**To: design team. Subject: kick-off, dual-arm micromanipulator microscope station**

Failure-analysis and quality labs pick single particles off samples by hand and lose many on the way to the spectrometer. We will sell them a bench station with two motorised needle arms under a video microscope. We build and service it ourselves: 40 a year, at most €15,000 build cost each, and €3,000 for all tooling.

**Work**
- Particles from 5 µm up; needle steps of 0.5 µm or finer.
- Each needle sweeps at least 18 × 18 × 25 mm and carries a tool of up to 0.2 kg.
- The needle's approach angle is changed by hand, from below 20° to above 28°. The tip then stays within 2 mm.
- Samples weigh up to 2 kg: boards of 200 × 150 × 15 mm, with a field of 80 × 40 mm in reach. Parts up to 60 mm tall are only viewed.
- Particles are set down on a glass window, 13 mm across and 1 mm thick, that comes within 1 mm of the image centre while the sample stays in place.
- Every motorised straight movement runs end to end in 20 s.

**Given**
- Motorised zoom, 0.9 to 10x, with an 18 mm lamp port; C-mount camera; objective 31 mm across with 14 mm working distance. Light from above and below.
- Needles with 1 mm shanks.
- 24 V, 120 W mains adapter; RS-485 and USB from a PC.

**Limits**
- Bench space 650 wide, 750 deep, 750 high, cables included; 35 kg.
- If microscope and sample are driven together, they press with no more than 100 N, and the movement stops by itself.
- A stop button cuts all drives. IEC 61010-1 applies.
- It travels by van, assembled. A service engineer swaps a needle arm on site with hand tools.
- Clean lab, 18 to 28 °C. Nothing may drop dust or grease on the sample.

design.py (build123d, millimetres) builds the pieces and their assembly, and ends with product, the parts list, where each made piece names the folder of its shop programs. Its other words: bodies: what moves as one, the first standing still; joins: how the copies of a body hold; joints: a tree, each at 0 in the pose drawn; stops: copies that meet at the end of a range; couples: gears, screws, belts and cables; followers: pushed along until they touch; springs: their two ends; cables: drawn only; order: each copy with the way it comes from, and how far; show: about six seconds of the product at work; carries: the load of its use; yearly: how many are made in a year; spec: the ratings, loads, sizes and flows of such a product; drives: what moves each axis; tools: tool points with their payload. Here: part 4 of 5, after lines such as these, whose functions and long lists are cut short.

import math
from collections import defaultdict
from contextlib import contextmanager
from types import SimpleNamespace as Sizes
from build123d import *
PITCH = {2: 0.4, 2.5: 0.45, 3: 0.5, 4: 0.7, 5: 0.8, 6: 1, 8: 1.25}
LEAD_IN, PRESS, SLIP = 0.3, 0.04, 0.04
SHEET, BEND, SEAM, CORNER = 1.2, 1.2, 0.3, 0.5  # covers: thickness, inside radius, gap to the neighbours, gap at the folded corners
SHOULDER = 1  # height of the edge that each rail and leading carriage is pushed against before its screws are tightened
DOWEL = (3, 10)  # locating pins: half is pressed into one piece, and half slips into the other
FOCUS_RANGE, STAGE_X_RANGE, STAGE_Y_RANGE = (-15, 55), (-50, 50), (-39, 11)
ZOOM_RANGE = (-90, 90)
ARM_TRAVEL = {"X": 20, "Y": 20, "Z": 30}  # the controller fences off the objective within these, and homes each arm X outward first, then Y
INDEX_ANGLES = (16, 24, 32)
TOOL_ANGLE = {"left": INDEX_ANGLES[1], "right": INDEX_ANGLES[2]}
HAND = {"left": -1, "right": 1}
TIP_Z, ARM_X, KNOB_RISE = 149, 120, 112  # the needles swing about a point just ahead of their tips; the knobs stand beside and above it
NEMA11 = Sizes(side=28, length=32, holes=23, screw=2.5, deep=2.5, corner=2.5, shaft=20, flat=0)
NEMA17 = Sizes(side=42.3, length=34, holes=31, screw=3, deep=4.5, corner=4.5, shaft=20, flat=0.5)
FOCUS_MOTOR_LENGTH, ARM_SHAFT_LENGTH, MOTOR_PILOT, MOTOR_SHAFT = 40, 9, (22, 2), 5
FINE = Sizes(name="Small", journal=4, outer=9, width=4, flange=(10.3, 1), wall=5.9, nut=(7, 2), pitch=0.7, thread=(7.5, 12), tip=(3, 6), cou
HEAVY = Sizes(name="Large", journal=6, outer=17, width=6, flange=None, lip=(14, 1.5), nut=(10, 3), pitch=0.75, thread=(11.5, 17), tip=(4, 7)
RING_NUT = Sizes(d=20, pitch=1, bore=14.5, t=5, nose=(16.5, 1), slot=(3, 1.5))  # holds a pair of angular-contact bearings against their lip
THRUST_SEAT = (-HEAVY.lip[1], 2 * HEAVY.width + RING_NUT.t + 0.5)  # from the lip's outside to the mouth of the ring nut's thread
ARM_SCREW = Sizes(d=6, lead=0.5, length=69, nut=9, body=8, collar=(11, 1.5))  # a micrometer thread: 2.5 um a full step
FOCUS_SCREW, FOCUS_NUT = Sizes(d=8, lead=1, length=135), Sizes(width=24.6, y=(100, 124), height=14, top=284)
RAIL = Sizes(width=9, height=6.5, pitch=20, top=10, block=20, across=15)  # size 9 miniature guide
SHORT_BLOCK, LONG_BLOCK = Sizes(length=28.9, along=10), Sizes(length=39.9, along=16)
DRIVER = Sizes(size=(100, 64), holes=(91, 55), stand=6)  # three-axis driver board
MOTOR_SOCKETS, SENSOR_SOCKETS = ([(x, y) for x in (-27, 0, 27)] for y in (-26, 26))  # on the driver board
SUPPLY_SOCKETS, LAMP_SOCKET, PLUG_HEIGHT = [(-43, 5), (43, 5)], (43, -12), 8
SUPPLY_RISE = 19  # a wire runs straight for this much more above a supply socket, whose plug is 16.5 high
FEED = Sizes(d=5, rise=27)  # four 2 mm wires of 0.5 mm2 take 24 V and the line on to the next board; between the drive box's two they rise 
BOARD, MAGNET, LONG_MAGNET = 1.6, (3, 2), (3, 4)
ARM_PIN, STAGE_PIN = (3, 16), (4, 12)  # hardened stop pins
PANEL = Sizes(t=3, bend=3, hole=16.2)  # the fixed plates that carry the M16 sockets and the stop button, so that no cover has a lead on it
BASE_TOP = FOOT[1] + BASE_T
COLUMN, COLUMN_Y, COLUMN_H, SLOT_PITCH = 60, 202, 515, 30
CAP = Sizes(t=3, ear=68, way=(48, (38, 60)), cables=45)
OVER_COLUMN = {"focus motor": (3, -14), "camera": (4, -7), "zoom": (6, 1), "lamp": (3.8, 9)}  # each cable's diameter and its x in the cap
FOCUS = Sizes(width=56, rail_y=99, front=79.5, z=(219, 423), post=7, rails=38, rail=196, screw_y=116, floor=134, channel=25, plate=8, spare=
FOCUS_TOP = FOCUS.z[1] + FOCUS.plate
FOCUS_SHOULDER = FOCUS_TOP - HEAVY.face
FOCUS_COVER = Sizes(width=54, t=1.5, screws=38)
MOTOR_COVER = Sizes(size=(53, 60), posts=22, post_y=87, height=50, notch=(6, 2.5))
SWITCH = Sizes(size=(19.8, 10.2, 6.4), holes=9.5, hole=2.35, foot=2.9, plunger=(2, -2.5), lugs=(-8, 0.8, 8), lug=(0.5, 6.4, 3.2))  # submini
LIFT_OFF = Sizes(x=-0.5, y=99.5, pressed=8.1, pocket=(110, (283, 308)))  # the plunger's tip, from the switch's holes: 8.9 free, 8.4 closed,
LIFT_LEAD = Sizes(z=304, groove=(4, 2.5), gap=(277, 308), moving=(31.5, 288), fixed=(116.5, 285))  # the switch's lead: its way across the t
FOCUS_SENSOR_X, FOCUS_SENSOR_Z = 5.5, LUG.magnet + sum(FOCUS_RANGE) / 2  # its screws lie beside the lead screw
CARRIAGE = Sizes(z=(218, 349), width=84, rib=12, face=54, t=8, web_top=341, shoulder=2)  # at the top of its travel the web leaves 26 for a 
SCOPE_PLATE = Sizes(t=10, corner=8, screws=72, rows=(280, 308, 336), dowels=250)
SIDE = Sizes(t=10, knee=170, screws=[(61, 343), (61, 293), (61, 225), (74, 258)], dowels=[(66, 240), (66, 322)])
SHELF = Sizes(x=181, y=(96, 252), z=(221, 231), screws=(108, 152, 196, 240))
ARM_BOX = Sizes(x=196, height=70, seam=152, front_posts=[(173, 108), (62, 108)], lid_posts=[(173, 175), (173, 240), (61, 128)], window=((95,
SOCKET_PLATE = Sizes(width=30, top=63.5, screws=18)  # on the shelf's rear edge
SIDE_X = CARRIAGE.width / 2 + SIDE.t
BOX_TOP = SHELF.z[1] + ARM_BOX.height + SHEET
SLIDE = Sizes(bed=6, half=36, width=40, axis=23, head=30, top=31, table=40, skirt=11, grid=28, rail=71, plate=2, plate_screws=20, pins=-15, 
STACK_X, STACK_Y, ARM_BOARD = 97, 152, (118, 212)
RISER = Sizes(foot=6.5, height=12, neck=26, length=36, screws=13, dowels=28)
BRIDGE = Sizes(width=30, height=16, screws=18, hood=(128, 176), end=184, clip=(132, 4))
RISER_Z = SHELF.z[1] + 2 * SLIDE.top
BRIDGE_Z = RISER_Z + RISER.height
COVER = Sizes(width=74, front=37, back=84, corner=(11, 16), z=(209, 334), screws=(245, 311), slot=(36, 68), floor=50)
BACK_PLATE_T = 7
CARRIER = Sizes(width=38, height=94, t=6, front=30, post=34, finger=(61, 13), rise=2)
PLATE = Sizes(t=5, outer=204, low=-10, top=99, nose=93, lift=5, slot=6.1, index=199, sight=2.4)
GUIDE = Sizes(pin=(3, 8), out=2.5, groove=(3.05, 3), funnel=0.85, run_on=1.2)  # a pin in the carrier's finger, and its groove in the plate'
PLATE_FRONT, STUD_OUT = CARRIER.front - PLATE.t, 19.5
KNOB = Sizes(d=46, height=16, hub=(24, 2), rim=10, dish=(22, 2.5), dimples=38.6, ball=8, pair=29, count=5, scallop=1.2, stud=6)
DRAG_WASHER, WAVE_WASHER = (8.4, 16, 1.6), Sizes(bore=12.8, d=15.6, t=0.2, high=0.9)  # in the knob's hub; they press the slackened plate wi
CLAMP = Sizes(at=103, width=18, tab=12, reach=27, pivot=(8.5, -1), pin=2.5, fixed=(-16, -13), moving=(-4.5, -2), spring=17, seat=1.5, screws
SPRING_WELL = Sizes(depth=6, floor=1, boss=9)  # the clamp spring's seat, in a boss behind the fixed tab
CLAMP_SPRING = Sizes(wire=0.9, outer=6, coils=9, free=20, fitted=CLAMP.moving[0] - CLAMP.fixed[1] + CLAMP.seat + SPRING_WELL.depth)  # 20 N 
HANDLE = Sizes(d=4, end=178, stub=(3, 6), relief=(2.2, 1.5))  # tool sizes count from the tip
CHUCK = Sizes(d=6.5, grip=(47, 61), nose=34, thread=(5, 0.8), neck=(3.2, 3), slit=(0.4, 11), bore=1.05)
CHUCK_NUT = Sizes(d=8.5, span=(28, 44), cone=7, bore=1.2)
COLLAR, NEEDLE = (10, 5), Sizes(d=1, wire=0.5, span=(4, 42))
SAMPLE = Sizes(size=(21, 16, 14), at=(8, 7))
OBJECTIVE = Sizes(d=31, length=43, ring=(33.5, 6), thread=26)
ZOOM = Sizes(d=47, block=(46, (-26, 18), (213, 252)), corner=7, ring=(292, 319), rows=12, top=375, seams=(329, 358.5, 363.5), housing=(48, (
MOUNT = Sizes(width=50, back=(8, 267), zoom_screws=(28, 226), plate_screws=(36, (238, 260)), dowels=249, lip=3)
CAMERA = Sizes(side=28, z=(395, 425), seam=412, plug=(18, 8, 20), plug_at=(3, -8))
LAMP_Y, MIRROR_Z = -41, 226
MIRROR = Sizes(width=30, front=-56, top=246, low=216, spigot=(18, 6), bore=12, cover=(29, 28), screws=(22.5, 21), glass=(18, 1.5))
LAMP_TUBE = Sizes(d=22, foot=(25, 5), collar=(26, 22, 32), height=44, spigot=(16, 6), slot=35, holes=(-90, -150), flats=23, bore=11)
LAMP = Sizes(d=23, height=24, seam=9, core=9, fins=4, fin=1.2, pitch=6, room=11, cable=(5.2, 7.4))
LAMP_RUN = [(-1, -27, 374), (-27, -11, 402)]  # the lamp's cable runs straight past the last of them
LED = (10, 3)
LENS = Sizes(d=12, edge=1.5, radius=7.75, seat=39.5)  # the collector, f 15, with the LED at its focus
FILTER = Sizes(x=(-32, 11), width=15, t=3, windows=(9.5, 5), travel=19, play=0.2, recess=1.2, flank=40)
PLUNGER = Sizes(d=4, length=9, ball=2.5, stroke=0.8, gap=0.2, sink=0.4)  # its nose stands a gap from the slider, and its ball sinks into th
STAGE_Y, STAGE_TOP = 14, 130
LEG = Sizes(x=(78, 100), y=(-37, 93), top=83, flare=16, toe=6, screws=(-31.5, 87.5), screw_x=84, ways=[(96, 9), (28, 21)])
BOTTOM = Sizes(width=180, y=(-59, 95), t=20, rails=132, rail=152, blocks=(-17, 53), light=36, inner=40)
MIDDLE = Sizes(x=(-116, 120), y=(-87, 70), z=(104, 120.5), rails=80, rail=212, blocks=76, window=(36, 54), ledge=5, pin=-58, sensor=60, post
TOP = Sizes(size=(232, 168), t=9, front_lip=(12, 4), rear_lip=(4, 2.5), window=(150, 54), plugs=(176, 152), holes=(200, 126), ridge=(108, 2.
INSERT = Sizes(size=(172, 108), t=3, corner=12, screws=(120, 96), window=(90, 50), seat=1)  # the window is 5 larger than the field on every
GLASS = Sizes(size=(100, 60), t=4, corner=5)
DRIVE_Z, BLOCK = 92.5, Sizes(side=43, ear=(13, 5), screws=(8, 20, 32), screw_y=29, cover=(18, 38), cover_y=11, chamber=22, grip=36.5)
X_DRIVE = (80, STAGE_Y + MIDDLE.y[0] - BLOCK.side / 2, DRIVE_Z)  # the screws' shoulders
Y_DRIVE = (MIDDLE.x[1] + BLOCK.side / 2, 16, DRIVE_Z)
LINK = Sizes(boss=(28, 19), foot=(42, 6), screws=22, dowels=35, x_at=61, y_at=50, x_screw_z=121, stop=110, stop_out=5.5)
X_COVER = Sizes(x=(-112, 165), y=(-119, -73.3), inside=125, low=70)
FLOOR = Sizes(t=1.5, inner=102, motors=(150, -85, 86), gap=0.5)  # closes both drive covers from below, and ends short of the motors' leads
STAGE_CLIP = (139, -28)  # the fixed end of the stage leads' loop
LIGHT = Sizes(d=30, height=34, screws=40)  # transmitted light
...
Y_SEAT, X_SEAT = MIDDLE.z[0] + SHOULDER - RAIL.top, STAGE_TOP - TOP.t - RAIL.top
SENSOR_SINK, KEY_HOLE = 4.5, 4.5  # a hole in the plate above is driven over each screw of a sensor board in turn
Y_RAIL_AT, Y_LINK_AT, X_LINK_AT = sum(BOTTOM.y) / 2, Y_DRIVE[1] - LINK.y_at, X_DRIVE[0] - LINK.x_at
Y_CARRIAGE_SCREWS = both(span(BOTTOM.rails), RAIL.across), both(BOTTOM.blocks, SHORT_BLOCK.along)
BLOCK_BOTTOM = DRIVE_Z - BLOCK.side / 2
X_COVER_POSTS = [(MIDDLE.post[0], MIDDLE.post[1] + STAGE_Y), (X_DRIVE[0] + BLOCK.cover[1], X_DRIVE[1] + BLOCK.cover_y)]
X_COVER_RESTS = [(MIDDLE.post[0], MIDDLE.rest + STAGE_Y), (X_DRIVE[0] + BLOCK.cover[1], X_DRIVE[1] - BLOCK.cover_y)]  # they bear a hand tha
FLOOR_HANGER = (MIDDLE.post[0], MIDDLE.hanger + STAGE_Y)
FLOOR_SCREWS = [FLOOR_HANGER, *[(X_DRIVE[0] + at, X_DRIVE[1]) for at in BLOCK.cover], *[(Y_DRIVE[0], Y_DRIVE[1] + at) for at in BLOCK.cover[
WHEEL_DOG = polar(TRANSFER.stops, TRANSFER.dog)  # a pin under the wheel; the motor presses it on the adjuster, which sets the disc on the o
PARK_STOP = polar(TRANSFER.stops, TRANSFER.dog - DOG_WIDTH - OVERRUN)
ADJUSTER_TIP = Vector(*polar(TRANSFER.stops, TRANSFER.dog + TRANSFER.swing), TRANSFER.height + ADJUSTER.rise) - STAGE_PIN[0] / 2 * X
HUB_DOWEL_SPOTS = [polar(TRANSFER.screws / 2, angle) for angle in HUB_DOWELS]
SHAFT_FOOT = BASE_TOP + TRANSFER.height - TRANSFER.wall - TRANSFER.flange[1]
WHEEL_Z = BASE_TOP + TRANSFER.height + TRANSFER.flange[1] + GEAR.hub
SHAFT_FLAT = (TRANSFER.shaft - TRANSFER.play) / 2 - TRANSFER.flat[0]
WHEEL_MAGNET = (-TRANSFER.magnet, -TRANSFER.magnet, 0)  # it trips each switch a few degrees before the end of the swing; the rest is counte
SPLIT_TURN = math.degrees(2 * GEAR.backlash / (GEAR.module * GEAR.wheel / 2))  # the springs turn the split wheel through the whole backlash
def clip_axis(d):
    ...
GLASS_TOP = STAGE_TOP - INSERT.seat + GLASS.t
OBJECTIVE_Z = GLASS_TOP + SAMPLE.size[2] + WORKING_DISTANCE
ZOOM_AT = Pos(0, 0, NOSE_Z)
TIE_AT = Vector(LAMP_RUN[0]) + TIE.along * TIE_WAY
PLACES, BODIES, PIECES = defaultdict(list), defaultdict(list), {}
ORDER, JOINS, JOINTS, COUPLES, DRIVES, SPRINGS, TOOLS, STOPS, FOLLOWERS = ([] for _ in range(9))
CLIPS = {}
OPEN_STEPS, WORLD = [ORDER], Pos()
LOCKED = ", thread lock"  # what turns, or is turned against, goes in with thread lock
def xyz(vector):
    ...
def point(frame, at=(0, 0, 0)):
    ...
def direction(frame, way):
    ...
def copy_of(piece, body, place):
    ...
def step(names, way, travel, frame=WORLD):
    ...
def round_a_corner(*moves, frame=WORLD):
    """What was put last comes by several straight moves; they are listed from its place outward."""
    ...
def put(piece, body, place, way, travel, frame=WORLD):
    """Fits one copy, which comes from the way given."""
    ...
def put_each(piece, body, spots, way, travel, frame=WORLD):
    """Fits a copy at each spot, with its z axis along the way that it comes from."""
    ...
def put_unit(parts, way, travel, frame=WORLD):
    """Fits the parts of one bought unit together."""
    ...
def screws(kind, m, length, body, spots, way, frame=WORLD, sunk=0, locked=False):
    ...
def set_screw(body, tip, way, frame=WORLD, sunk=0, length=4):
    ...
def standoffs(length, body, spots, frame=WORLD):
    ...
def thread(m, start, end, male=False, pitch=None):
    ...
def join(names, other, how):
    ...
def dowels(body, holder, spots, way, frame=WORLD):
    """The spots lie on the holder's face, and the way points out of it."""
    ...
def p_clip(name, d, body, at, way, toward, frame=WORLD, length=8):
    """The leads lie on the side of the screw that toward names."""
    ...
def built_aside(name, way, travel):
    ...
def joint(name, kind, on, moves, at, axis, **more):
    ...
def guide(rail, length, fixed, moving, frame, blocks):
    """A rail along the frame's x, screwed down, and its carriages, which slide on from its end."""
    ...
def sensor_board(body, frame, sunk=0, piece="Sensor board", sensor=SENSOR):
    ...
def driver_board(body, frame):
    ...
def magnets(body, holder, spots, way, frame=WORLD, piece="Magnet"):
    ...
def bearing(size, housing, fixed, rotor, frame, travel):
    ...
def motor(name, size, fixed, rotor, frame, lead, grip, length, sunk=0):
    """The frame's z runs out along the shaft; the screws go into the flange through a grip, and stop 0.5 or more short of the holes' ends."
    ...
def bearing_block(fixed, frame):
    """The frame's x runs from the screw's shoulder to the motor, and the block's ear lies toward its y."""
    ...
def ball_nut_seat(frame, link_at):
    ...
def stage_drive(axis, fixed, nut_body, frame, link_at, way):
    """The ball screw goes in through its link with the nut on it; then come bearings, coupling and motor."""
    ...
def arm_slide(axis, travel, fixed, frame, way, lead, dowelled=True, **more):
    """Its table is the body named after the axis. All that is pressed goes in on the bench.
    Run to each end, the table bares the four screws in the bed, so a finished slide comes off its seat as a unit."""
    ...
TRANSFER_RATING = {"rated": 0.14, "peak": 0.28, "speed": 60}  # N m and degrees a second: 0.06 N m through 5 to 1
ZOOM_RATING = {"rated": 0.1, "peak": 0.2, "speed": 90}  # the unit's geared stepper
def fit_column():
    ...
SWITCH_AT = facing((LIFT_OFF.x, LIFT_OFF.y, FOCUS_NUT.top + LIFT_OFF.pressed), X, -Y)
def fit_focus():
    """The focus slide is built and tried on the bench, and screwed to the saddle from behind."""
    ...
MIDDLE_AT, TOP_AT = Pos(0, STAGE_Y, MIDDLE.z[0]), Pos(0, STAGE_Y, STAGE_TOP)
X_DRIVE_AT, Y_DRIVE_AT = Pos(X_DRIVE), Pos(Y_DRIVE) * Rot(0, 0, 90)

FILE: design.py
def fit_stage():
    put("Transmitted light", "frame", Pos(0, 0, BASE_TOP), Z, 20)
    screws("Cap", 3, 8, "frame", grid(span(LIGHT.screws), [0], [BASE_TOP + 3]), Z)
    step([copy_of("Stage leg", "frame", facing((hand * LEG.x[1], sum(LEG.y) / 2, BASE_TOP), Z, hand * X)) for hand in HAND.values()], Z, 20)
    screws("Cap", 5, 16, "frame", grid(span(2 * LEG.screw_x), LEG.screws, [BASE_TOP - 8]), -Z, sunk=12)
    p_clip("stage fixed", 6, "frame", (*STAGE_CLIP, BASE_TOP), Z, -X)
    with built_aside("bottom plate", Z, 20):
        bottom = put("Bottom plate", "frame", Pos(0, 0, LEG.top), Z, 20)
        dowels("frame", bottom, grid([BOTTOM.width / 2], span(LINK.dowels, Y_LINK_AT), [DRIVE_Z]), X)
    screws("Cap", 5, 16, "frame", grid(span(2 * LEG.screw_x), LEG.screws, [LEG.top + 8]), Z, sunk=12)
    sensor_board("frame", facing((BOTTOM.inner, 0, BOTTOM_TOP - SENSOR_SINK), Z, Y), 5)
    for x in span(BOTTOM.rails):
        guide("Stage Y rail", BOTTOM.rail, "frame", "stage Y", facing((x, Y_RAIL_AT, Y_SEAT), Z, -Y), [Y_RAIL_AT - STAGE_Y - y for y in BOTTOM.blocks])
    with built_aside("Y link", X, 20):
        link = put("Y link", "frame", ball_nut_seat(Y_DRIVE_AT, LINK.y_at), X, 20)
        join(put_each("Stage pin", "frame", [(LINK.stop, Y_LINK_AT, DRIVE_Z + LINK.boss[1] / 2 + LINK.stop_out - STAGE_PIN[1])], Z, 16), link, "press")
    screws("Cap", 3, 12, "frame", grid([BOTTOM.width / 2 + LINK.foot[1]], span(LINK.screws, Y_LINK_AT), [DRIVE_Z]), X)
    with built_aside("middle plate", Z, 20):
        middle = put("Middle plate", "stage Y", MIDDLE_AT, Z, 20)
        magnets("stage Y", middle, grid([BOTTOM.inner], magnet_spots(STAGE_Y_RANGE[1] - STAGE_Y_RANGE[0]), [0]), -Z, MIDDLE_AT)
        join(put_each("Stage pin", "stage Y", [(0, STAGE_Y + MIDDLE.pin, MIDDLE.z[1] + 3.5 - STAGE_PIN[1])], Z, 16), middle, "press")
        sensor_board("stage Y", Pos(0, STAGE_Y + MIDDLE.sensor, MIDDLE.z[1] - SENSOR_SINK), 5)
        for k, x in enumerate(MIDDLE.clips[0]):
            p_clip(f"X sensor {k}", 3, "stage Y", (x, MIDDLE.y[1], MIDDLE.clips[1]), Y, Z, MIDDLE_AT)
    screws("Cap", 3, 6, "stage Y", grid(*Y_CARRIAGE_SCREWS, [SHOULDER + 3.5]), Z, MIDDLE_AT, 14)
    joint("stage Y", "slide", "frame", "stage Y", (0, STAGE_Y, MIDDLE.z[0]), Y, range=list(STAGE_Y_RANGE))
    for y in span(MIDDLE.rails, STAGE_Y):
        guide("Stage X rail", MIDDLE.rail, "stage Y", "stage X", Pos(0, y, X_SEAT), span(MIDDLE.blocks))
    bearing_block("stage Y", Y_DRIVE_AT)
    stage_drive("stage Y", "stage Y", "frame", Y_DRIVE_AT, LINK.y_at, -Y)
    bearing_block("stage Y", X_DRIVE_AT)
    with built_aside("top plate", Z, 20):
        top = put("Top plate", "stage X", TOP_AT, Z, 20)
        magnets("stage X", top, grid(magnet_spots(STAGE_X_RANGE[1] - STAGE_X_RANGE[0]), [MIDDLE.sensor], [-TOP.t]), -Z, TOP_AT)
        dowels("stage X", top, grid(span(LINK.dowels, X_LINK_AT), [STAGE_Y - TOP.size[1] / 2], [LINK.x_screw_z]), -Y)
        screws("Set", 4, 4, "stage X", grid(*map(span, TOP.plugs), [-0.2]), Z, TOP_AT)
    screws("Cap", 3, 5, "stage X", grid(both(span(MIDDLE.blocks), SHORT_BLOCK.along), both(span(MIDDLE.rails), RAIL.across), [2.5 - TOP.t]), Z, TOP_AT, 7)
    joint("stage X", "slide", "stage Y", "stage X", (0, STAGE_Y, STAGE_TOP - TOP.t), X, range=list(STAGE_X_RANGE))
    put("X link", "stage X", ball_nut_seat(X_DRIVE_AT, LINK.x_at), -Y, 20)
    screws("Cap", 3, 12, "stage X", grid(span(LINK.screws, X_LINK_AT), [STAGE_Y - TOP.size[1] / 2 - LINK.foot[1]], [LINK.x_screw_z]), -Y)
    stage_drive("stage X", "stage Y", "stage X", X_DRIVE_AT, LINK.x_at, X)
    block_top, under = DRIVE_Z + BLOCK.side / 2, BLOCK_BOTTOM - FLOOR.t
    standoffs(round(MIDDLE.z[0] - BLOCK_BOTTOM), "stage Y", [(0, 0, 0)], facing((*FLOOR_HANGER, MIDDLE.z[0]), -Z))
    put("Drive floor", "stage Y", Pos(0, 0, under), -Y, 200)
    screws("Button", 3, 6, "stage Y", [(*at, under) for at in FLOOR_SCREWS[:-1]], -Z)
    p_clip("stage moving", 6, "stage Y", (*FLOOR_SCREWS[-1], under), -Z, X, length=10)
    put("Y drive cover", "stage Y", Pos(*Y_DRIVE[:2], block_top), Z, 50)
    screws("Button", 3, 6, "stage Y", grid(BLOCK.cover, span(2 * BLOCK.cover_y), [BLOCK.side / 2 + SHEET]), Z, Y_DRIVE_AT)
    for post, rest, z in zip(X_COVER_POSTS, X_COVER_RESTS, (MIDDLE.z[0] + MIDDLE.ledge, block_top)):
        standoffs(round(X_COVER.inside - z), "stage Y", [(*post, z), (*rest, z)])
    put("X drive cover", "stage Y", Pos(0, X_DRIVE[1], X_COVER.inside), Z, 60)
    screws("Button", 3, 6, "stage Y", [(*at, X_COVER.inside + SHEET) for at in X_COVER_POSTS], Z)
    put("Stage insert", "stage X", Pos(0, 0, -INSERT.t), Z, 10, TOP_AT)
    screws("Countersunk", 3, 8, "stage X", grid(*map(span, INSERT.screws), [0]), Z, TOP_AT)


def fit_filter(tube_at):
    """Pushed in, the slider brings its small stop into the beam. It leaves a notch with 6 N."""
    slot = tube_at * Pos(0, 0, LAMP_TUBE.slot - FILTER.t / 2)
    slider = put("Filter slider", "filter", WORLD, -X, 30, slot)
    nose, out = slot * facing((0, FILTER.width / 2 - FILTER.recess + PLUNGER.gap, FILTER.t / 2), -Y), PLUNGER.gap + PLUNGER.sink
    body, ball = put_unit([(f"Plunger body{LOCKED}", "focus", WORLD), ("Plunger ball", "filter ball", WORLD)], -Z, 8, nose)
    joint("filter", "slide", "focus", "filter", point(slot), X, range=[-FILTER.play, FILTER.travel + FILTER.play], holds_by=[ball, slider])
    joint("filter ball", "slide", "focus", "filter ball", point(nose), Y, range=[round(out - PLUNGER.stroke, 1), round(out, 1)])
    FOLLOWERS.append({"joint": "filter ball", "between": [ball, slider], "toward": -1})
    STOPS.extend({"joint": "filter", "at": at, "between": [slider, body]} for at in JOINTS[-2]["range"])

def fit_microscope():
    for side, hand in HAND.items():
        put(f"{side.title()} side plate", "focus", Pos(hand * CARRIAGE.width / 2, CARRIAGE.face, SHELF.z[1]), hand * X, 20)
        screws("Cap", 4, 16, "focus", [(hand * (SIDE_X - 4), y, z) for y, z in SIDE.screws], hand * X, sunk=4)
    _, (block_front, _), (block_low, _) = ZOOM.block
    mirror_at, tube_at = Pos(0, LAMP_Y, MIRROR_Z), Pos(0, LAMP_Y, MIRROR.top)
    lamp_at, spigot = tube_at * Pos(0, 0, LAMP_TUBE.height), ((LAMP_TUBE.spigot[0] - SLIP) / 2, 0, LAMP_TUBE.spigot[1] / 2)
    with built_aside("microscope", -Y, 30):
        zoom = put_unit([("Zoom body", "focus", ZOOM_AT), ("Zoom ring", "zoom", Pos(0, 0, ZOOM.ring[0] + 0.1)), ("Zoom plug", "focus", Pos(*ZOOM.plug, ZOOM.housing[2]))], -Y, 30)
        with built_aside("zoom mount", Y, 20):
            mount = put("Zoom mount", "focus", Pos(0, SCOPE_FACE, block_low), Y, 20)
            dowels("focus", mount, grid(span(MOUNT.plate_screws[0]), [SCOPE_FACE], [MOUNT.dowels]), Y)
        screws("Cap", 4, 16, "focus", grid(span(MOUNT.zoom_screws[0]), [ZOOM.block[1][1] + 8], [MOUNT.zoom_screws[1]]), Y, sunk=18)
        put("Microscope plate", "focus", Pos(0, CARRIAGE.face, CARRIAGE.z[0]), Y, 20)
        screws("Cap", 4, 12, "focus", grid(span(MOUNT.plate_screws[0]), [CARRIAGE.face - 5], MOUNT.plate_screws[1]), Y, sunk=5)
        housing = put("Mirror housing", "focus", mirror_at, -Y, 15)
        set_screw("focus", (0, block_front + MIRROR.spigot[1] / 2, MIRROR_Z - (MIRROR.spigot[0] - SLIP) / 2), -Z)
        join([put("Mirror", "focus", Pos(0, 0, -MIRROR.glass[1] - 0.5), Z, 8, mirror_at * MIRROR_FACE.location)], housing, "glue")
        put("Mirror cover", "focus", WORLD, Z, 8, mirror_at * MIRROR_COVER)
        screws("Countersunk", 2, 5, "focus", grid(*map(span, MIRROR.screws), [FOCUS_COVER.t]), Z, mirror_at * MIRROR_COVER)
        with built_aside("lamp tube", Z, 15):
            tube = put("Lamp tube", "focus", tube_at, Z, 15)
            bulge = [math.sqrt(LENS.radius ** 2 - (d / 2) ** 2) for d in (LAMP_TUBE.bore, LENS.d)]
            join([put("Collector lens", "focus", Pos(0, 0, LENS.seat + bulge[0] - bulge[1]), Z, 15, tube_at)], tube, "glue")
            fit_filter(tube_at)
        set_screw("focus", spigot, X, tube_at * Pos(0, 0, -LAMP_TUBE.spigot[1]), 4)
        with built_aside("lamp", Z, 15):
            lamp = put("Lamp housing", "focus", lamp_at, Z, 15)
            join([put("Lamp LED", "focus", Pos(0, 0, LAMP.room - LED[1]), -Z, 15, lamp_at)], lamp, "glue")
            join([put("Cable bush", "focus", Pos(0, -LAMP.cable[1], LAMP.room + 1), Z, 40, lamp_at)], lamp, "press")
        set_screw("focus", spigot, X, lamp_at, 1, length=3)
        put_unit([("Objective", "focus", WORLD), ("Objective ring", "focus", Pos(0, 0, OBJECTIVE.length))], -Z, 10, Pos(0, 0, OBJECTIVE_Z))
        put_unit([("Camera", "focus", Pos(0, 0, ZOOM.adapter[1])), ("Camera plug", "focus", Pos(*CAMERA.plug_at, CAMERA.z[1]))], Z, 10)
    screws("Button", 5, 16, "focus", grid(span(SCOPE_PLATE.screws), [SCOPE_FACE + 3], SCOPE_PLATE.rows), -Y, sunk=3)
    tie = copy_of("Twist tie", "focus", Pos(TIE_AT))
    OPEN_STEPS[-1].append({"put": [tie], "in_place": "tied"})
    join([tie], zoom[0], "tie")
    joint("zoom", "hinge", "focus", "zoom", (0, 0, sum(ZOOM.ring) / 2), Z, range=list(ZOOM_RANGE))
    DRIVES.append({"joint": "zoom", "by": zoom[:2], **ZOOM_RATING})


def slide_frames(hand):
    """The seats of one arm's three slides; the motors point outward, rearward and up."""
    return {"X": facing((hand * STACK_X, STACK_Y, SHELF.z[1]), Z, -hand * X), "Y": facing((hand * STACK_X, STACK_Y, SHELF.z[1] + SLIDE.top), Z, -Y),
            "Z": facing((hand * ARM_X, BACK_PLATE_Y, KNOB_Z), -Y, -Z)}


def tool_frame(side):
    """On the point just ahead of the needle's tip, with z toward the operator; the handle runs along x on the right arm, along -x on the left."""
    across, up = polar(1, TOOL_ANGLE[side])
    return facing((0, 0, TIP_Z), -Y, (across, 0, HAND[side] * up))


def fit_arm_body(side, hand):
    name, seat = side.title(), slide_frames(hand)
    x_body, y_body, z_body = (f"{side} {axis}" for axis in "XYZ")
    put(f"{name} shelf", "focus", Pos(0, STACK_Y, SHELF.z[1]), Z, 20)
    driver_board("focus", Pos(hand * ARM_BOARD[0], ARM_BOARD[1], SHELF.z[1]) * Rot(0, 0, 180))  # its motor sockets lie at the rear, clear of the slides
    arm_slide(x_body, ARM_TRAVEL["X"], "focus", seat["X"], X, 90 - hand * 90, dowelled=False, after={"focus": 10, z_body: -6})
    arm_slide(y_body, ARM_TRAVEL["Y"], x_body, seat["Y"], Y, 90 + hand * 90)
    p_clip(y_body, 5, x_body, (SLIDE.clip[0], hand * SLIDE.clip[1], SLIDE.bed), Z, hand * Y, seat["Y"])
    post, high = (hand * ARM_BOX.clip_post[0], ARM_BOX.clip_post[1]), ARM_BOX.clip_high
    standoffs(high, "focus", [(*post, SHELF.z[1])])
    p_clip(side, 6, "focus", (*post, SHELF.z[1] + high), Z, hand * X, length=6)
    riser = facing((hand * STACK_X, STACK_Y, RISER_Z), Z, hand * X)
    with built_aside(f"{side} riser", Z, 10):
        dowels(y_body, put("Riser", y_body, WORLD, Z, 10, riser), grid([ARM_X - STACK_X], span(RISER.dowels), [RISER.height]), Z, riser)
    screws("Cap", 3, 8, y_body, grid(span(SLIDE.grid), span(SLIDE.grid), [3]), Z, riser, 9)
    lug = facing((hand * LUG_X, ARM_BOX.lug[0], SHELF.z[1]), Z, hand * X)
    put("Box lug", "focus", WORLD, Z, 10, lug)
    screws("Cap", 3, 8, "focus", [(0, 0, 3)], Z, lug, 11)
    standoffs(ARM_BOX.height, "focus", [(hand * x, y, SHELF.z[1]) for x, y in ARM_BOX.front_posts + ARM_BOX.lid_posts])
    arm = Pos(hand * ARM_X, 0, 0)
    put("Bridge", y_body, Pos(0, STACK_Y, BRIDGE_Z), Z, 10, arm)
    screws("Cap", 4, 16, y_body, grid([0], span(RISER.screws, STACK_Y), [BRIDGE_Z + 6]), Z, arm, 10)
    p_clip(z_body, 5, y_body, (hand * BRIDGE.width / 2, BRIDGE.clip[0], BRIDGE_Z + BRIDGE.clip[1]), hand * X, Z, arm)
    put("Back plate", y_body, Pos(0, BACK_PLATE_Y, KNOB_Z), -Y, 10, arm)
    screws("Countersunk", 4, 16, y_body, grid(span(BRIDGE.screws), [BACK_PLATE_Y], [BRIDGE_Z + BRIDGE.height / 2]), -Y, arm)
    arm_slide(z_body, ARM_TRAVEL["Z"], y_body, seat["Z"], Z, 90 + hand * 90, after={x_body: hand * 10, y_body: -10, "focus": 5})  # clear of objective and sample
    put("Front cover", y_body, Pos(0, COVER.front, KNOB_Z), -Y, 55, arm)
    for way in HAND.values():
        screws("Button", 2.5, 6, y_body, grid([way * COVER.width / 2], [COVER.back - BACK_PLATE_T / 2], COVER.screws), way * X, arm)
    put("Cover floor", y_body, Pos(0, COVER.front, COVER.z[0] - FLOOR.t), -Z, 10, arm)
    screws("Button", 2.5, 6, y_body, grid(span(COVER.floor), [COVER.back - BACK_PLATE_T / 2], [COVER.z[0] - FLOOR.t]), -Z, arm)
    put("Hood", y_body, Pos(0, COVER.front, COVER.z[1] + SEAM), Z, 65, arm)
    screws("Cap", 3, 8, y_body, grid([0], BRIDGE.hood, [BRIDGE_Z + BRIDGE.height + 3]), Z, arm, 4)
    carrier = arm * facing((0, CARRIER.front, KNOB_Z), -Y, X)
    with built_aside(f"{side} carrier", -Y, 25):
        finger = put(f"{name} carrier", z_body, WORLD, Z, 25, carrier)
        join(put_each("Guide pin", z_body, [(hand * GUIDE_PIN_AT.X, GUIDE_PIN_AT.Y, GUIDE.out - GUIDE.pin[1])], Z, 12, carrier), finger, "press")
    screws("Cap", 3, 18, z_body, grid(span(SLIDE.grid), span(SLIDE.grid), [-4]), Z, carrier, 4)
    screws("Set", KNOB.stud, 30, z_body, [(0, 0, STUD_OUT)], Z, carrier, locked=True)


def trunk_socket(hand):
    return Vector(hand * ARM_BOX.socket[0], SHELF.y[1] + PANEL.t, SHELF.z[1] + ARM_BOX.socket[1])


def close_arm_box(side, hand):
    """Every lead is plugged in before the lid goes on; nothing is fixed to the lid."""
    box, place = ARM_BOX, Pos(0, STACK_Y, BOX_TOP - SHEET)
    with built_aside(f"{side} socket plate", Y, 20):
        put("Socket plate", "focus", facing((hand * box.socket[0], SHELF.y[1], SHELF.z[1]), Y, -X), Y, 20)
        panel_part(["Trunk socket"], "focus", trunk_socket(hand), Y)
    screws("Button", 3, 8, "focus", grid(span(SOCKET_PLATE.screws, hand * box.socket[0]), [SHELF.y[1] + PANEL.t], [sum(SHELF.z) / 2]), Y)
    put(f"{side.title()} arm box", "focus", place, hand * X, 150)
    screws("Button", 3, 6, "focus", [(hand * box.x, box.lug[0], SHELF.z[1] + box.lug[1])], hand * X)
    put(f"{side.title()} box lid", "focus", place, Y, 135)
    screws("Button", 3, 6, "focus", [(hand * x, y, BOX_TOP) for x, y in box.front_posts + box.lid_posts], Z)


def fit_angle_plate(side, hand):
    tool, body, arm = tool_frame(side), f"{side} plate", f"{side} Z"
    clamp = tool * Pos(hand * CLAMP.at, 0, 0)
    with built_aside(f"{side} angle plate", -Y, 30):
        plate = put(f"{side.title()} angle plate", body, Pos(0, 0, -CARRIER.front), Z, 10, tool)
        jaw = put("Clamp body", body, WORLD, Z, 10, clamp)
        screws("Countersunk", 3, 10, body, grid(span(CLAMP.screws), [0], [-CARRIER.front]), -Z, clamp)
        foot = CLAMP.fixed[1] - SPRING_WELL.depth
        spring = put("Clamp spring", body, Pos(0, CLAMP.spring, foot), Z, 10, clamp)
        put("Clamp lever", f"{side} clamp", WORLD, Z, 15, clamp)
        join([put("Clamp pin", body, facing((-CLAMP.width / 2, *CLAMP.pivot), X), X, 22, clamp)], jaw, "press")
    SPRINGS.append({"copy": spring, "from": [body, point(clamp, (0, CLAMP.spring, foot))], "to": [f"{side} clamp", point(clamp, (0, CLAMP.spring, foot + CLAMP_SPRING.fitted))]})
    knob_at = facing((hand * ARM_X, PLATE_FRONT, KNOB_Z), -Y, X) * Rot(0, 0, 6)
    put("Drag washer", arm, WORLD, Z, 20, knob_at)
    put("Wave washer", arm, Pos(0, 0, DRAG_WASHER[2]), Z, 20, knob_at)
    knob = put("Knob", f"{side} knob", WORLD, Z, 20, knob_at)
    joint(f"{side} knob", "screw", arm, f"{side} knob", point(knob_at), -Y, pitch=PITCH[KNOB.stud], range=[0, 360 * (STUD_OUT - PLATE.t + 0.5) / PITCH[KNOB.stud]], comes_out=True, holds_by=[knob, plate])
    lift = Vector(hand * ARM_X, 0, KNOB_RISE).normalized()
    joint(f"{side} angle", "turn-slide", arm, body, (0, PLATE_FRONT, TIP_Z), lift, about=xyz(-hand * Y), holds_by=[knob, plate], after={f"{side} knob": 30, f"{side} angle.slide": PLATE.lift},
          range={"slide": [0, PLATE.lift], "turn": list(less(INDEX_ANGLES[::2], TOOL_ANGLE[side]))})
    joint(f"{side} clamp", "hinge", body, f"{side} clamp", point(clamp, (0, *CLAMP.pivot)), direction(clamp, -X), range=[0, CLAMP.opens])
    return jaw


def fit_tool(side, hand, jaw):
    shank, body = tool_frame(side) * facing((0, 0, 0), hand * X, Z), f"{side} tool"
    with built_aside(f"{side} chuck", direction(shank, -Z), 90):
        handle = put("Handle", body, Pos(0, 0, CHUCK.grip[1]), Z, 10, shank)
        chuck = put("Chuck", body, Pos(0, 0, CHUCK.nose), -Z, 10, shank)
        put("Chuck nut", body, Pos(0, 0, CHUCK_NUT.span[0]), -Z, 14, shank)
        needle = put("Needle", f"{side} needle", Pos(0, 0, NEEDLE.span[0]), -Z, 18, shank)
    collar = shank * Pos(0, 0, CLAMP.at + CLAMP.width / 2)
    put("Collar", body, WORLD, Z, 70, collar)
    screws("Cap", 2.5, 8, body, [(HANDLE.d / 2 + 8, 0, COLLAR[1] / 2)], X, collar)
    drawn_back = CLAMP.at - CLAMP.width / 2 - CHUCK.grip[1]
    joint(body, "slide", f"{side} plate", body, point(collar), direction(shank, Z), range=[0, drawn_back], holds_by=[jaw, handle])
    joint(f"{side} needle", "slide", body, f"{side} needle", point(shank, (0, 0, CHUCK.nose)), direction(shank, -Z), range=[0, NEEDLE.span[1] - CHUCK_NUT.span[0]], comes_out=True,
          holds_by=[chuck, needle], after={body: drawn_back})
    TOOLS.append({"on": needle, "at": point(shank, (0, 0, NEEDLE.span[0])), "payload_kg": 0.2})


def fit_arm(side, hand):
    """Each arm is built and tried as a unit, and then hung under its side plate."""
    with built_aside(f"{side} arm", hand * X, 140):
        fit_arm_body(side, hand)
        close_arm_box(side, hand)
        fit_tool(side, hand, fit_angle_plate(side, hand))
    screws("Cap", 4, 16, "focus", grid([hand * (SIDE_X - SIDE.t / 2)], SHELF.screws, [SHELF.z[0] + 4]), -Z, sunk=4)
    put_each("Trunk plug", "focus", [trunk_socket(hand)], Y, 12)


def panel_part(pieces, body, at, way):
    """A socket or button goes through its panel, and its nut comes from inside."""
    frame = facing(at, way)
    put_unit([(piece, body, WORLD) for piece in pieces], Z, 32, frame)
    put("Panel nut", body, facing((0, 0, -PANEL.t), -Z), -Z, 32 if len(pieces) > 1 else 14, frame)


TRANSFER_AT = Pos(-TRANSFER.reach, 0, BASE_TOP)
DRIVE_BOX_TOP = BASE_TOP + DRIVE_BOX.height + SHEET


def fit_split_wheel(wheel, frame):
    """It is wound up against its springs, and held so while the wheel goes into mesh."""
    for angle in SPLIT.angles:
        seat = frame * Rot(0, 0, angle) * facing((SPLIT.r, -SPLIT_SPRING.fitted / 2, 0), Y)
        spring = put("Split spring", "transfer", seat, Z, 6)
        SPRINGS.append({"copy": spring, "from": ["transfer", point(seat)], "to": ["split wheel", point(seat, (0, 0, SPLIT_SPRING.fitted))]})
    split = put("Split wheel", "split wheel", Rot(0, 0, SPLIT_TURN), Z, 10, frame)
    join([put("Circlip", "transfer", Pos(0, 0, SPLIT.width + SPLIT.groove[1] - CIRCLIP.t), Z, 5, frame)], wheel, "snap")
    return split


def fit_socket_panel():
    """It stays on the base with all its leads when the box is lifted. Its front screw is driven through the stop button's hole."""
    with built_aside("socket panel", Z, 20):
        put("Socket panel", "frame", Pos(PANEL_X, 0, BASE_TOP), Z, 20)
        for piece, y in zip(("Supply socket", "Bus socket", "Camera socket"), SOCKETS):
            panel_part([piece], "frame", (PANEL_X, y, SOCKET_Z), -X)
    screws("Button", 3, 8, "frame", grid([STOP_BUTTON[0]], SOCKET_PANEL.screws, [BASE_TOP + PANEL.t]), Z)
    panel_part(["Stop button body", "Stop button head"], "frame", (*STOP_BUTTON, BASE_TOP + PANEL_TOP), Z)


def fit_drive_box():
    t, rotor = TRANSFER, "transfer rotor"
    wheel_at = Pos(-t.reach, 0, WHEEL_Z)
    pinion_at = wheel_at * Pos(0, GEAR_CENTRES, 0) * Rot(0, 0, 90 - SPLIT_TURN / 2 * GEAR.wheel / GEAR.pinion)  # it bears on one flank of the wheel
    with built_aside("transfer", Z, 10):
        tower = put("Transfer block", "frame", TRANSFER_AT, Z, 10)
        dowels("frame", tower, grid([0], span(t.bolts), [0]), -Z, TRANSFER_AT)
        join(put_each("Stage pin", "frame", [(*PARK_STOP, t.height - STAGE_PIN[1] / 2)], Z, 16, TRANSFER_AT), tower, "press")
        rings = [bearing("Transfer", tower, "frame", "transfer", TRANSFER_AT * seat, 35) for seat in (Pos(0, 0, t.height), facing((0, 0, t.height - t.wall), -Z))]
        join(rings, put("Transfer shaft", "transfer", Pos(-t.reach, 0, SHAFT_FOOT), -Z, 110), "glue")  # with retaining compound, so that the arm has no play
        sensor_board("frame", TRANSFER_AT * Pos(0, -t.sensor, t.height) * Rot(0, 0, 180))
        parts = motor("Transfer motor", NEMA11, "frame", rotor, TRANSFER_AT * Pos(0, GEAR_CENTRES, t.height - t.ledge) * Rot(0, 0, 90), 180, t.ledge, 6)
        pinion = put("Transfer pinion", rotor, pinion_at, Z, 20)
        set_screw(rotor, (MOTOR_SHAFT / 2, 0, -GEAR.pinion_screw), X, pinion_at, 1, length=3)
        with built_aside("transfer wheel", Z, 60):
            wheel = put("Transfer wheel", "transfer", wheel_at, Z, 10)
            magnets("transfer", wheel, [WHEEL_MAGNET], -Z, wheel_at, "Long magnet")
            dog = put("Stage pin", "transfer", Pos(*WHEEL_DOG, GEAR.width - STAGE_PIN[1]), -Z, 10, wheel_at)
            join([dog], wheel, "press")
            split = fit_split_wheel(wheel, wheel_at * Pos(0, 0, GEAR.width))
        set_screw("transfer", (SHAFT_FLAT, 0, -GEAR.wheel_screw), X, wheel_at, 3)
    screws("Cap", 5, 16, "frame", grid(span(t.bolts), [0], [-8]), -Z, TRANSFER_AT, 12)
    for at in DRIVE_BOX.boards:
        driver_board("frame", Pos(*at, BASE_TOP))
    adjuster, = screws("Set", ADJUSTER.m, ADJUSTER.length, "frame", [ADJUSTER_TIP - ADJUSTER.length * X], -X, TRANSFER_AT, 2, locked=True)
    fit_socket_panel()
    put("Cable clamp", "frame", Pos(CABLE_CLAMP.x, 0, BASE_TOP), Z, 30)
    screws("Cap", 4, 16, "frame", grid([CABLE_CLAMP.x], CABLE_CLAMP.screws, [BASE_TOP + CABLE_CLAMP.grip]), Z, sunk=14)
    standoffs(DRIVE_BOX.height, "frame", [(*at, BASE_TOP) for at in DRIVE_BOX.posts])
    with built_aside("drive box", Z, 110):
        put("Drive box", "frame", TRANSFER_AT * Pos(0, 0, DRIVE_BOX.height), Z, 10)
        put("Edge grommet", "frame", Pos(DRIVE_BOX.x[1], 0, BASE_TOP), -Z, 28)
    screws("Button", 3, 6, "frame", [(*at, DRIVE_BOX_TOP) for at in DRIVE_BOX.posts], Z)
    arm_at = Pos(-t.reach, 0, t.arm_z)
    put("Transfer hub", "transfer", Pos(0, 0, -t.hub[1]), Z, 20, arm_at)
    set_screw("transfer", (SHAFT_FLAT, 0, -t.hub[1] / 2), X, arm_at, 5)
    with built_aside("transfer arm", Z, 10):
        arm = put("Transfer arm", "transfer", arm_at, Z, 10)
        join(put_each("Dowel", "transfer", [(*at, t.arm_t - DOWEL[1]) for at in HUB_DOWEL_SPOTS], Z, DOWEL[1] + 2, arm_at), arm, "press")
    screws("Button", 3, 10, "transfer", grid([0], span(t.screws), [t.arm_t]), Z, arm_at)
    join([put("Receiving disc", "transfer", Pos(0, -t.reach, t.arm_t - t.disc[1]), Z, 10, arm_at)], arm, "rests")
    joint("transfer", "hinge", "frame", "transfer", point(wheel_at), Z, range=[0, t.swing], after={"focus": 20})
    STOPS.append({"joint": "transfer", "at": t.swing, "between": [dog, adjuster]})
    joint("split wheel", "hinge", "transfer", "split wheel", point(wheel_at, (0, 0, GEAR.width)), Z, range=[-round(SPLIT_TURN, 2), 0])
    STOPS.append({"joint": "split wheel", "at": 0, "between": [split, pinion]})
    joint(rotor, "hinge", "frame", rotor, point(pinion_at), Z)
    COUPLES.append({"follows": rotor, "drive": "transfer", "ratio": -GEAR.wheel / GEAR.pinion, "between": [pinion, wheel]})
    DRIVES.append({"joint": "transfer", "by": parts, **TRANSFER_RATING})


def lay_sample():
    glass = put("Stage glass", "stage X", Pos(0, STAGE_Y, GLASS_TOP - GLASS.t), Z, 3)
    round_a_corner(2 * Z, -150 * Y)
    join([glass], "Stage insert-1", "rests")
    join([put("Sample", "stage X", Pos(*SAMPLE.at, GLASS_TOP), -Y, 80)], glass, "rests")


fit_column()
fit_stage()
fit_focus()
fit_microscope()
for arm_side, arm_hand in HAND.items():
    fit_arm(arm_side, arm_hand)
fit_drive_box()
lay_sample()


# ======== Cables
CABLES = []


def cable(d, *route, radius=None, finish="black rubber"):
    """A route is a list of corners, each on the body named before it; the corners are rounded."""
    corners, body = [], None
    for item in route:
        body, corners = (item, corners) if isinstance(item, str) else (body, corners + [(body, Vector(item))])
    legs = [b - a for (_, a), (_, b) in zip(corners, corners[1:])]
    wanted = [0] + [(radius or 3.6 * d) * math.tan(math.radians(a.get_angle(b)) / 2) for a, b in zip(legs, legs[1:])] + [0]
    room = [min(1, leg.length / (a + b)) if a + b else 1 for leg, a, b in zip(legs, wanted, wanted[1:])]
    through = [(*corners[0], legs[0])]
    for (body, at), a, b, reach, before, after in zip(corners[1:], legs, legs[1:], wanted[1:], room, room[1:]):
        reach *= min(before, after)
        through += [(body, at - a.normalized() * reach, a), (body, at + b.normalized() * reach, b)]
    through.append((*corners[-1], legs[-1]))
    kept = [this for this, last in zip(through, [None] + through) if not last or (this[1] - last[1]).length > 1]
    CABLES.append({"d": d, "finish": finish, "through": [[body, xyz(at), xyz(way.normalized())] for body, at, way in kept]})


def plugged(board, socket, rise=10):
    """The last two corners of a cable that comes down into a driver board's socket; board is the middle of its top."""
    top = Vector(board) + Vector(*socket, PLUG_HEIGHT)
    return top + rise * Z, top


IN_PAIR, IN_BUNDLE = {3: (0, -1), 2: (0, 1.5)}, [(-1.5, 0), (1.5, 0), (0, 2), (0, -2)]  # where the leads lie in a clip of 5, by their diameter, and in one of 6


def clipped(name, way, lane=(0, 0), before=15, after=15):
    """The two corners of a lead's straight run through a clip."""
    middle = Vector(point(CLIPS[name], (lane[0], 0, lane[1])))
    return middle - before * way, middle + after * way


def arm_cables(side, hand):
    """Each lead that moves is clipped at both ends of its loop."""
    def at(*corners):
        return [(hand * x, y, z) for x, y, z in corners]

    def socket(spot, rise=10):
        return plugged((hand * ARM_BOARD[0], ARM_BOARD[1], SHELF.z[1] + DRIVER.stand + BOARD), (hand * spot[0], -spot[1]), rise)

    x_body, y_body, z_body = (f"{side} {axis}" for axis in "XYZ")
    sensor = {axis: [point(seat, (0, SLIDE.sensor + out, SLIDE.bed + 3.1)) for out in (3.5, 11.5)] for axis, seat in slide_frames(hand).items()}
    cable(3, "focus", *at((189, 164, 254), (189, 190, 257), (160, 224, 258)), *socket(MOTOR_SOCKETS[2], 11))
    cable(3, x_body, *at((109, 244, 285), (126, 244, 285), (124, 230, 274)), *clipped(y_body, -Y, IN_PAIR[3], 10), "focus", *at((150, 182, 280)), *clipped(side, Y, IN_BUNDLE[0], 22),
          *at((140, 224, 266)), *socket(MOTOR_SOCKETS[1], 14))
    cable(3, y_body, *at((132, 54, 353), (148, 54, 353), (148, 78, 345), (138.5, 100, 329)), *clipped(z_body, Y, IN_PAIR[3], 14, 24), *at((138.5, 156, 286), (160, 146, 284)),
          "focus", *at((186, 160, 284)), *clipped(side, Y, IN_BUNDLE[1], 24, 18), *at((140, 228, 262), (108, 224, 262)), *socket(MOTOR_SOCKETS[0], 13))
    round_x = at((STACK_X, 119, 241), (55.3, 119, 243), (55.3, 186, 254)) if hand > 0 else [sensor["X"][1], *at((70, 177, 244), (70, 188, 256))]
    cable(2, "focus", sensor["X"][0], *round_x, *socket(SENSOR_SOCKETS[0], 8))
    if hand > 0:
        loop = [*at((124, 176, 273)), *clipped(y_body, Y, IN_PAIR[2], 12, 12), "focus", *at((150, 232, 268)), *clipped(side, -Y, IN_BUNDLE[2], 14, 18), *at((150, 192, 262))]
    else:
        loop = [*at((70, 176, 273), (70, 230, 266), (119.5, 232, 266)), *clipped(y_body, -Y, IN_PAIR[2], 10, 12), "focus", *at((150, 186, 284)), *clipped(side, Y, IN_BUNDLE[2], 18, 14), *at((150, 224, 262))]
    cable(2, x_body, *sensor["Y"], *loop, *socket(SENSOR_SOCKETS[1], 10))
    over_z = at((147, 68, 339), (143, 90, 337)) if hand > 0 else at((93, 68, 339), (96, 91, 338), (142, 96, 330))
    cable(2, y_body, *sensor["Z"], *over_z, *clipped(z_body, Y, IN_PAIR[2], 16, 16), *at((139, 148, 280), (158, 138, 278)), "focus", *at((190, 150, 278)), *clipped(side, Y, IN_BUNDLE[3], 22, 13),
          *at((166, 225, 260), (146, 205, 258)), *socket(SENSOR_SOCKETS[2], 10))
    inside = trunk_socket(hand) - 12 * Y
    cable(FEED.d, "focus", inside, inside - 14 * Y, *socket(SUPPLY_SOCKETS[1], inside.Z - SHELF.z[1] - DRIVER.stand - BOARD - PLUG_HEIGHT))
    return [trunk_socket(hand) + out * Y for out in (12, 50, 98)]


def on_base(d, x, y, layer=0):
    """A lane on the base: forward past the column, left under the stage, through its leg and the clamp, and forward again in the drive box."""
    z, inside = BASE_TOP + d / 2 + layer, -205 - (y + 16) * 0.42
    return [(x, 215, z), (x, y, z)][:2 if x else 0] + [(CABLE_CLAMP.x - 14, y, z), (inside, y, z), (inside, min(y - 36, -30), z)]


def over_column(name, lane):
    """From the top of the column, through its cap, down its back and round its foot."""
    x, y = OVER_COLUMN[name][1], COLUMN_Y + CAP.cables
    return [(x, y, 625), (x, y, 170), (lane[0][0], y + 8, 110), (lane[0][0], y + 8, lane[0][2]), *lane[1:]]


def round_light(d, y, front):
    """The stage's cables cross under it in front of the transmitted light."""
    z = BASE_TOP + d / 2
    return [(68, y, z), (45, front, z), (-45, front, z), (-68, y, z), *on_base(d, 0, y)]

def lay_cables():
    stage, head = (Vector(*at, BASE_TOP + DRIVER.stand + BOARD) for at in DRIVE_BOX.boards)

    def into(board, spot, rise=10):
        knee, top = plugged(board, spot, rise)
        return (knee.X, -66, knee.Z), knee, top

    def stage_loop(lane, y):
        """From the clip under the drives' floor to the one on the base; the bend between them rolls as the stage moves."""
        return *clipped("stage moving", -Y, lane, 20, 84), "frame", *clipped("stage fixed", Y, lane, 22, y - STAGE_CLIP[1])

    left, right = (arm_cables(side, hand) for side, hand in HAND.items())
    lane = on_base(9, 61, 24.5)
    cable(9, "focus", *left, "frame", (-108, 318, 190), (-47, 285, 131), (10, 280, 82), (61, 275, lane[0][2]), *lane[1:], radius=60)
    cable(FEED.d, "frame", lane[-1], Vector(lane[-1]) - 16 * Y, (-222, -74, 102), (-300, -170, 102), *plugged(head, SUPPLY_SOCKETS[0], 41))
    lane = on_base(9, 61, 24.5, 9)
    cable(9, "focus", *right, "frame", (128, 325, 198), (126, 300, 172), (136, 258, 118), (140, 245, 66), (61, 190, lane[0][2]), *lane[1:], radius=60)
    cable(FEED.d, "frame", lane[-1], Vector(lane[-1]) - 16 * Y, (-226, -74, 106), (-304, -170, 106), *plugged(head, SUPPLY_SOCKETS[0], 45))
    plug_top = Vector(*CAMERA.plug_at, CAMERA.z[1] + CAMERA.plug[2] + 8)
    lane = on_base(4, 41, 44)
    cable(4, "focus", plug_top, plug_top + 12 * Z, (-16, -6, 484), (-24, -6, 540), "frame", (-7, 110, 640), *over_column("camera", lane[:2]), (-291, 44, lane[0][2]), (-293, SOCKETS[2], SOCKET_Z),
          (PANEL_X + 12, SOCKETS[2], SOCKET_Z), radius=45)
    plug_top = Vector(*ZOOM.plug, ZOOM.housing[2] + 35)
    cable(6, "focus", plug_top, plug_top + 55 * Z, (-20, 28, 530), "frame", (1, 125, 628), *over_column("zoom", on_base(6, 47, 38)), (-250, -90, 94), *plugged(head, MOTOR_SOCKETS[1], 33), radius=45, finish="#55607a rubber")
    cable(2, "frame", *plugged(head, MOTOR_SOCKETS[1], 8)[::-1], *plugged(head, SENSOR_SOCKETS[1], 8))  # the cores of its home switch
    lamp = Vector(0, LAMP_Y - LAMP.cable[1], MIRROR.top + LAMP_TUBE.height + LAMP.room - 1)
    cable(3.8, "focus", lamp, lamp + 52 * Z, *LAMP_RUN, (-19, 2, 445), (-8, 10, 490), (4, 10, 545), "frame", (9, 118, 634), *over_column("lamp", on_base(3.8, 53, 32)),
          (-222, -62, 92), (-200, -100, 92), (-200, -190, 92), *plugged(head, LAMP_SOCKET, 31), radius=30)
    lead = Vector(0, MOTOR_COVER.post_y, FOCUS_TOP + FOCUS_MOTOR_LENGTH - 4)
    cable(3, "frame", lead + 10 * Y, lead, lead + 75 * Z, (-14, 160, 600), (-14, 247, 600), *over_column("focus motor", on_base(3, 36.5, 48.5))[1:], *into(head, MOTOR_SOCKETS[2], 28), radius=25)
    lane = on_base(2, 33, 52)
    cable(2, "frame", (FOCUS_SENSOR_X + 3.5, FOCUS.floor - 3.4, FOCUS_SENSOR_Z), (33, FOCUS.floor - 4, FOCUS_SENSOR_Z), (33, 187, 280), (33, 187, lane[0][2]), *lane[1:], *into(head, SENSOR_SOCKETS[2], 23))
    lane, x, groove = on_base(2, 33, 52, 2), LIFT_OFF.x + SWITCH.size[2] / 2, TABLE_BACK - LIFT_LEAD.groove[1] / 2
    common = point(SWITCH_AT, (SWITCH.lugs[0], -SWITCH.foot - SWITCH.lug[1], SWITCH.size[2] / 2))
    cable(2, "focus", common, (x, groove, LIFT_LEAD.z), (25, groove, LIFT_LEAD.z), *clipped("lift-off moving", -Z, before=LIFT_LEAD.z - LIFT_LEAD.moving[1], after=52),
          "frame", *clipped("lift-off fixed", Z, before=49, after=18), (33.5, 183, 272), (33, 183, lane[0][2]), *lane[1:], *into(head, SENSOR_SOCKETS[0], 23))
    drop = NEMA17.side / 2 - 2
    lead = Vector(X_DRIVE) + (HEAVY.face + NEMA17.length - 4) * X - drop * Z
    cable(3, "stage Y", lead, lead - 12 * Z, (131, -70, 62), (131, 54, 64), *stage_loop(IN_BUNDLE[0], -12), *round_light(3, -12, -28), *into(stage, MOTOR_SOCKETS[2]))
    lead = Vector(Y_DRIVE) + (HEAVY.face + NEMA17.length - 4) * Y - drop * Z
    cable(3, "stage Y", lead, lead - 12 * Z, *stage_loop(IN_BUNDLE[1], -8), *round_light(3, -8, -24), *into(stage, MOTOR_SOCKETS[1]))
    y, z = STAGE_Y + MIDDLE.y[1] + clip_axis(3).Z, MIDDLE.z[1] - SENSOR_SINK + 3.1
    cable(2, "stage Y", (0, STAGE_Y + MIDDLE.sensor + 3.5, z), (0, y, z - 2), *clipped("X sensor 0", X, before=10), *clipped("X sensor 1", X), (115, y + 2, 62),
          *stage_loop(IN_BUNDLE[2], -4.5), *round_light(2, -4.5, -20.5), *into(stage, SENSOR_SOCKETS[2], 7))
    z = BOTTOM_TOP - SENSOR_SINK + 3.1
    cable(2, "frame", (BOTTOM.inner - 3, 0, z), (BOTTOM.inner - 10, 0, z), (BOTTOM.inner - 10, 0, 50), (BOTTOM.inner - 10, -18, 46), *round_light(2, -2, -18)[2:], *into(stage, SENSOR_SOCKETS[1], 7))
    cable(3, "frame", (-LIGHT.d / 2 + 1.2, 3, 55), (-50, 3, 55), (-70, 3, 46.5), *on_base(3, 0, 3), (-195, -70, 70), (-195, -122, 70), *plugged(stage, LAMP_SOCKET))
    lead = Vector(NEMA11.side / 2 - 2 - TRANSFER.reach, GEAR_CENTRES, BASE_TOP + TRANSFER.height - TRANSFER.ledge - NEMA11.length + 4)
    cable(3, "frame", lead, lead + 16 * X, (lead.X + 16, -34, 70.6), (-284, -44, 70.6), *into(stage, MOTOR_SOCKETS[0])[1:])
    lead = Vector(-TRANSFER.reach, -TRANSFER.sensor - 3.5, BASE_TOP + TRANSFER.height + 3.1)
    cable(2, "frame", lead, lead - 16 * Y, *into(stage, SENSOR_SOCKETS[0], 7))
    supply, bus = (Vector(PANEL_X + 12, y, SOCKET_Z) for y in SOCKETS[:2])
    button = Vector(*STOP_BUTTON, BASE_TOP + PANEL_TOP - 28)
    cable(2, "frame", supply + 2 * Z, supply + (9.5, 0, 2), button + (0, 18, -12), button + (0, 3, -12), button + 3 * Y)  # 24 V to the stop button
    cable(2, "frame", button - 3 * Y, button - (0, 3, 10), (-303, -85, 80), *plugged(stage, SUPPLY_SOCKETS[0], SUPPLY_RISE))  # and on to the boards
    cable(2, "frame", supply - 2 * Z, supply + (17, 0, -2), (-297, -50, 78), *plugged(stage, SUPPLY_SOCKETS[0], SUPPLY_RISE))  # the return
    cable(3, "frame", bus, bus + 24 * X, (-291, -40, 82), *plugged(stage, SUPPLY_SOCKETS[0], SUPPLY_RISE + 3))
    cable(FEED.d, "frame", *plugged(stage, SUPPLY_SOCKETS[1], FEED.rise)[::-1], *plugged(head, SUPPLY_SOCKETS[1], FEED.rise))


lay_cables()


# ======== List of pieces
PLATE_STOCK, SHEET_STOCK, STAINLESS = "aluminium 6061-T6", "aluminium 5052-H32", "stainless steel 303"
BLACK, SATIN = "#1e1e21 anodised aluminium", "#d0d0d3 anodised aluminium"


def made(names, material, finish, **more):
    for name in names.split(", "):
        PIECES[name] = {"folder": name.lower().replace(" ", "_"), "material": material, "finish": finish, **more}


def bought(name, what, material=None, finish=None, grams=None, **more):
    PIECES[name] = {key: value for key, value in {"bought": what, "material": material, "finish": finish, "grams": grams, **more}.items() if value}


def along_z(m, start, end, **more):
    return thread(m, (0, 0, start), (0, 0, end), **more)


def screw_threads(drive):
    return [along_z(drive.journal, *drive.thread, male=True, pitch=drive.pitch)]


made("Base plate, Column foot, Stop block, Saddle, Focus body, Motor plate, Focus table, Nut lug, Microscope plate, Left side plate, Right side plate, Left shelf, Right shelf, Box lug, "
     "Slide body, Slide table, Riser, Bridge, Back plate, Lamp housing, Filter slider, Bottom plate, Middle plate, Top plate, Stage insert, Bearing block, X link, Y link, Transfer block, Transfer hub, Transfer arm",
     PLATE_STOCK, BLACK)
made("Left carrier, Right carrier, Left angle plate, Right angle plate, Clamp body, Clamp lever, Zoom mount, Mirror housing, Lamp tube, Stage leg", PLATE_STOCK, SATIN)
made("Knob", PLATE_STOCK, "#0a6fb4 anodised aluminium")
made("Column", "aluminium 6063-T6", BLACK)
made("Column cap, Stop plate, Focus cover, Motor cover, Left arm box, Right arm box, Left box lid, Right box lid, End plate, Front cover, Cover floor, X drive cover, Y drive cover, Drive floor, Drive box, "
     "Socket plate, Socket panel", SHEET_STOCK, BLACK)
made("Mirror cover", SHEET_STOCK, "#8c8c8e anodised aluminium")
made("Hood", "PA12", "#222225 paint")
made("Collar", STAINLESS, "stainless steel")
made("Transfer shaft", "steel C45", "blackened steel")
made("Cable clamp", "acetal (POM)", "black plastic")
made("Cable grip", "rubber EPDM", "black rubber")
made("Transfer pinion, Spring sleeve", "brass C360", "brass")
made("Transfer wheel, Split wheel", PLATE_STOCK, "#55565a anodised aluminium")
made("Preload spring, Clamp spring, Split spring", "stainless steel 304", "stainless steel")
made("Sensor board, Focus sensor board, Driver board", "FR4", "green")
for kind, drive, screw in (("Arm", FINE, ARM_SCREW), ("Focus", HEAVY, FOCUS_SCREW)):
    made(f"{kind} screw", STAINLESS, "stainless steel", threads=[along_z(screw.d, 0, -screw.length, male=True, pitch=screw.lead), *screw_threads(drive)])
made("Arm nut", "phosphor bronze", "bronze", threads=[along_z(ARM_SCREW.d, -ARM_SCREW.collar[1], ARM_SCREW.body, pitch=ARM_SCREW.lead)])
made("Focus nut", "phosphor bronze", "bronze", threads=[along_z(FOCUS_SCREW.d, 0, -FOCUS_NUT.height, pitch=FOCUS_SCREW.lead)])
made("Ring nut", STAINLESS, "stainless steel", threads=[along_z(RING_NUT.d, RING_NUT.nose[1], RING_NUT.t, male=True, pitch=RING_NUT.pitch)])
for name, shoulder, way in (("Bearing block", Vector(), X), ("Focus body", (FOCUS_SHOULDER - FOCUS.z[0]) * Z, Z)):
    PIECES[name]["threads"] = [thread(RING_NUT.d, *(shoulder + (THRUST_SEAT[1] - depth) * way for depth in (0, RING_NUT.t)), pitch=RING_NUT.pitch)]
made("Handle", STAINLESS, "stainless steel", threads=[along_z(HANDLE.stub[0], -HANDLE.relief[1], -HANDLE.stub[1], male=True)])
made("Chuck", STAINLESS, "stainless steel", threads=[along_z(CHUCK.thread[0], CHUCK_THREAD, CHUCK.grip[0] - CHUCK.nose, male=True), along_z(HANDLE.stub[0], *less((CHUCK.grip[1], CHUCK.grip[1] - 7), CHUCK.nose))])
made("Chuck nut", STAINLESS, "stainless steel", threads=[along_z(CHUCK.thread[0], *less((CHUCK_NUT.span[1], CHUCK.nose + 2.6), CHUCK_NUT.span[0]))])
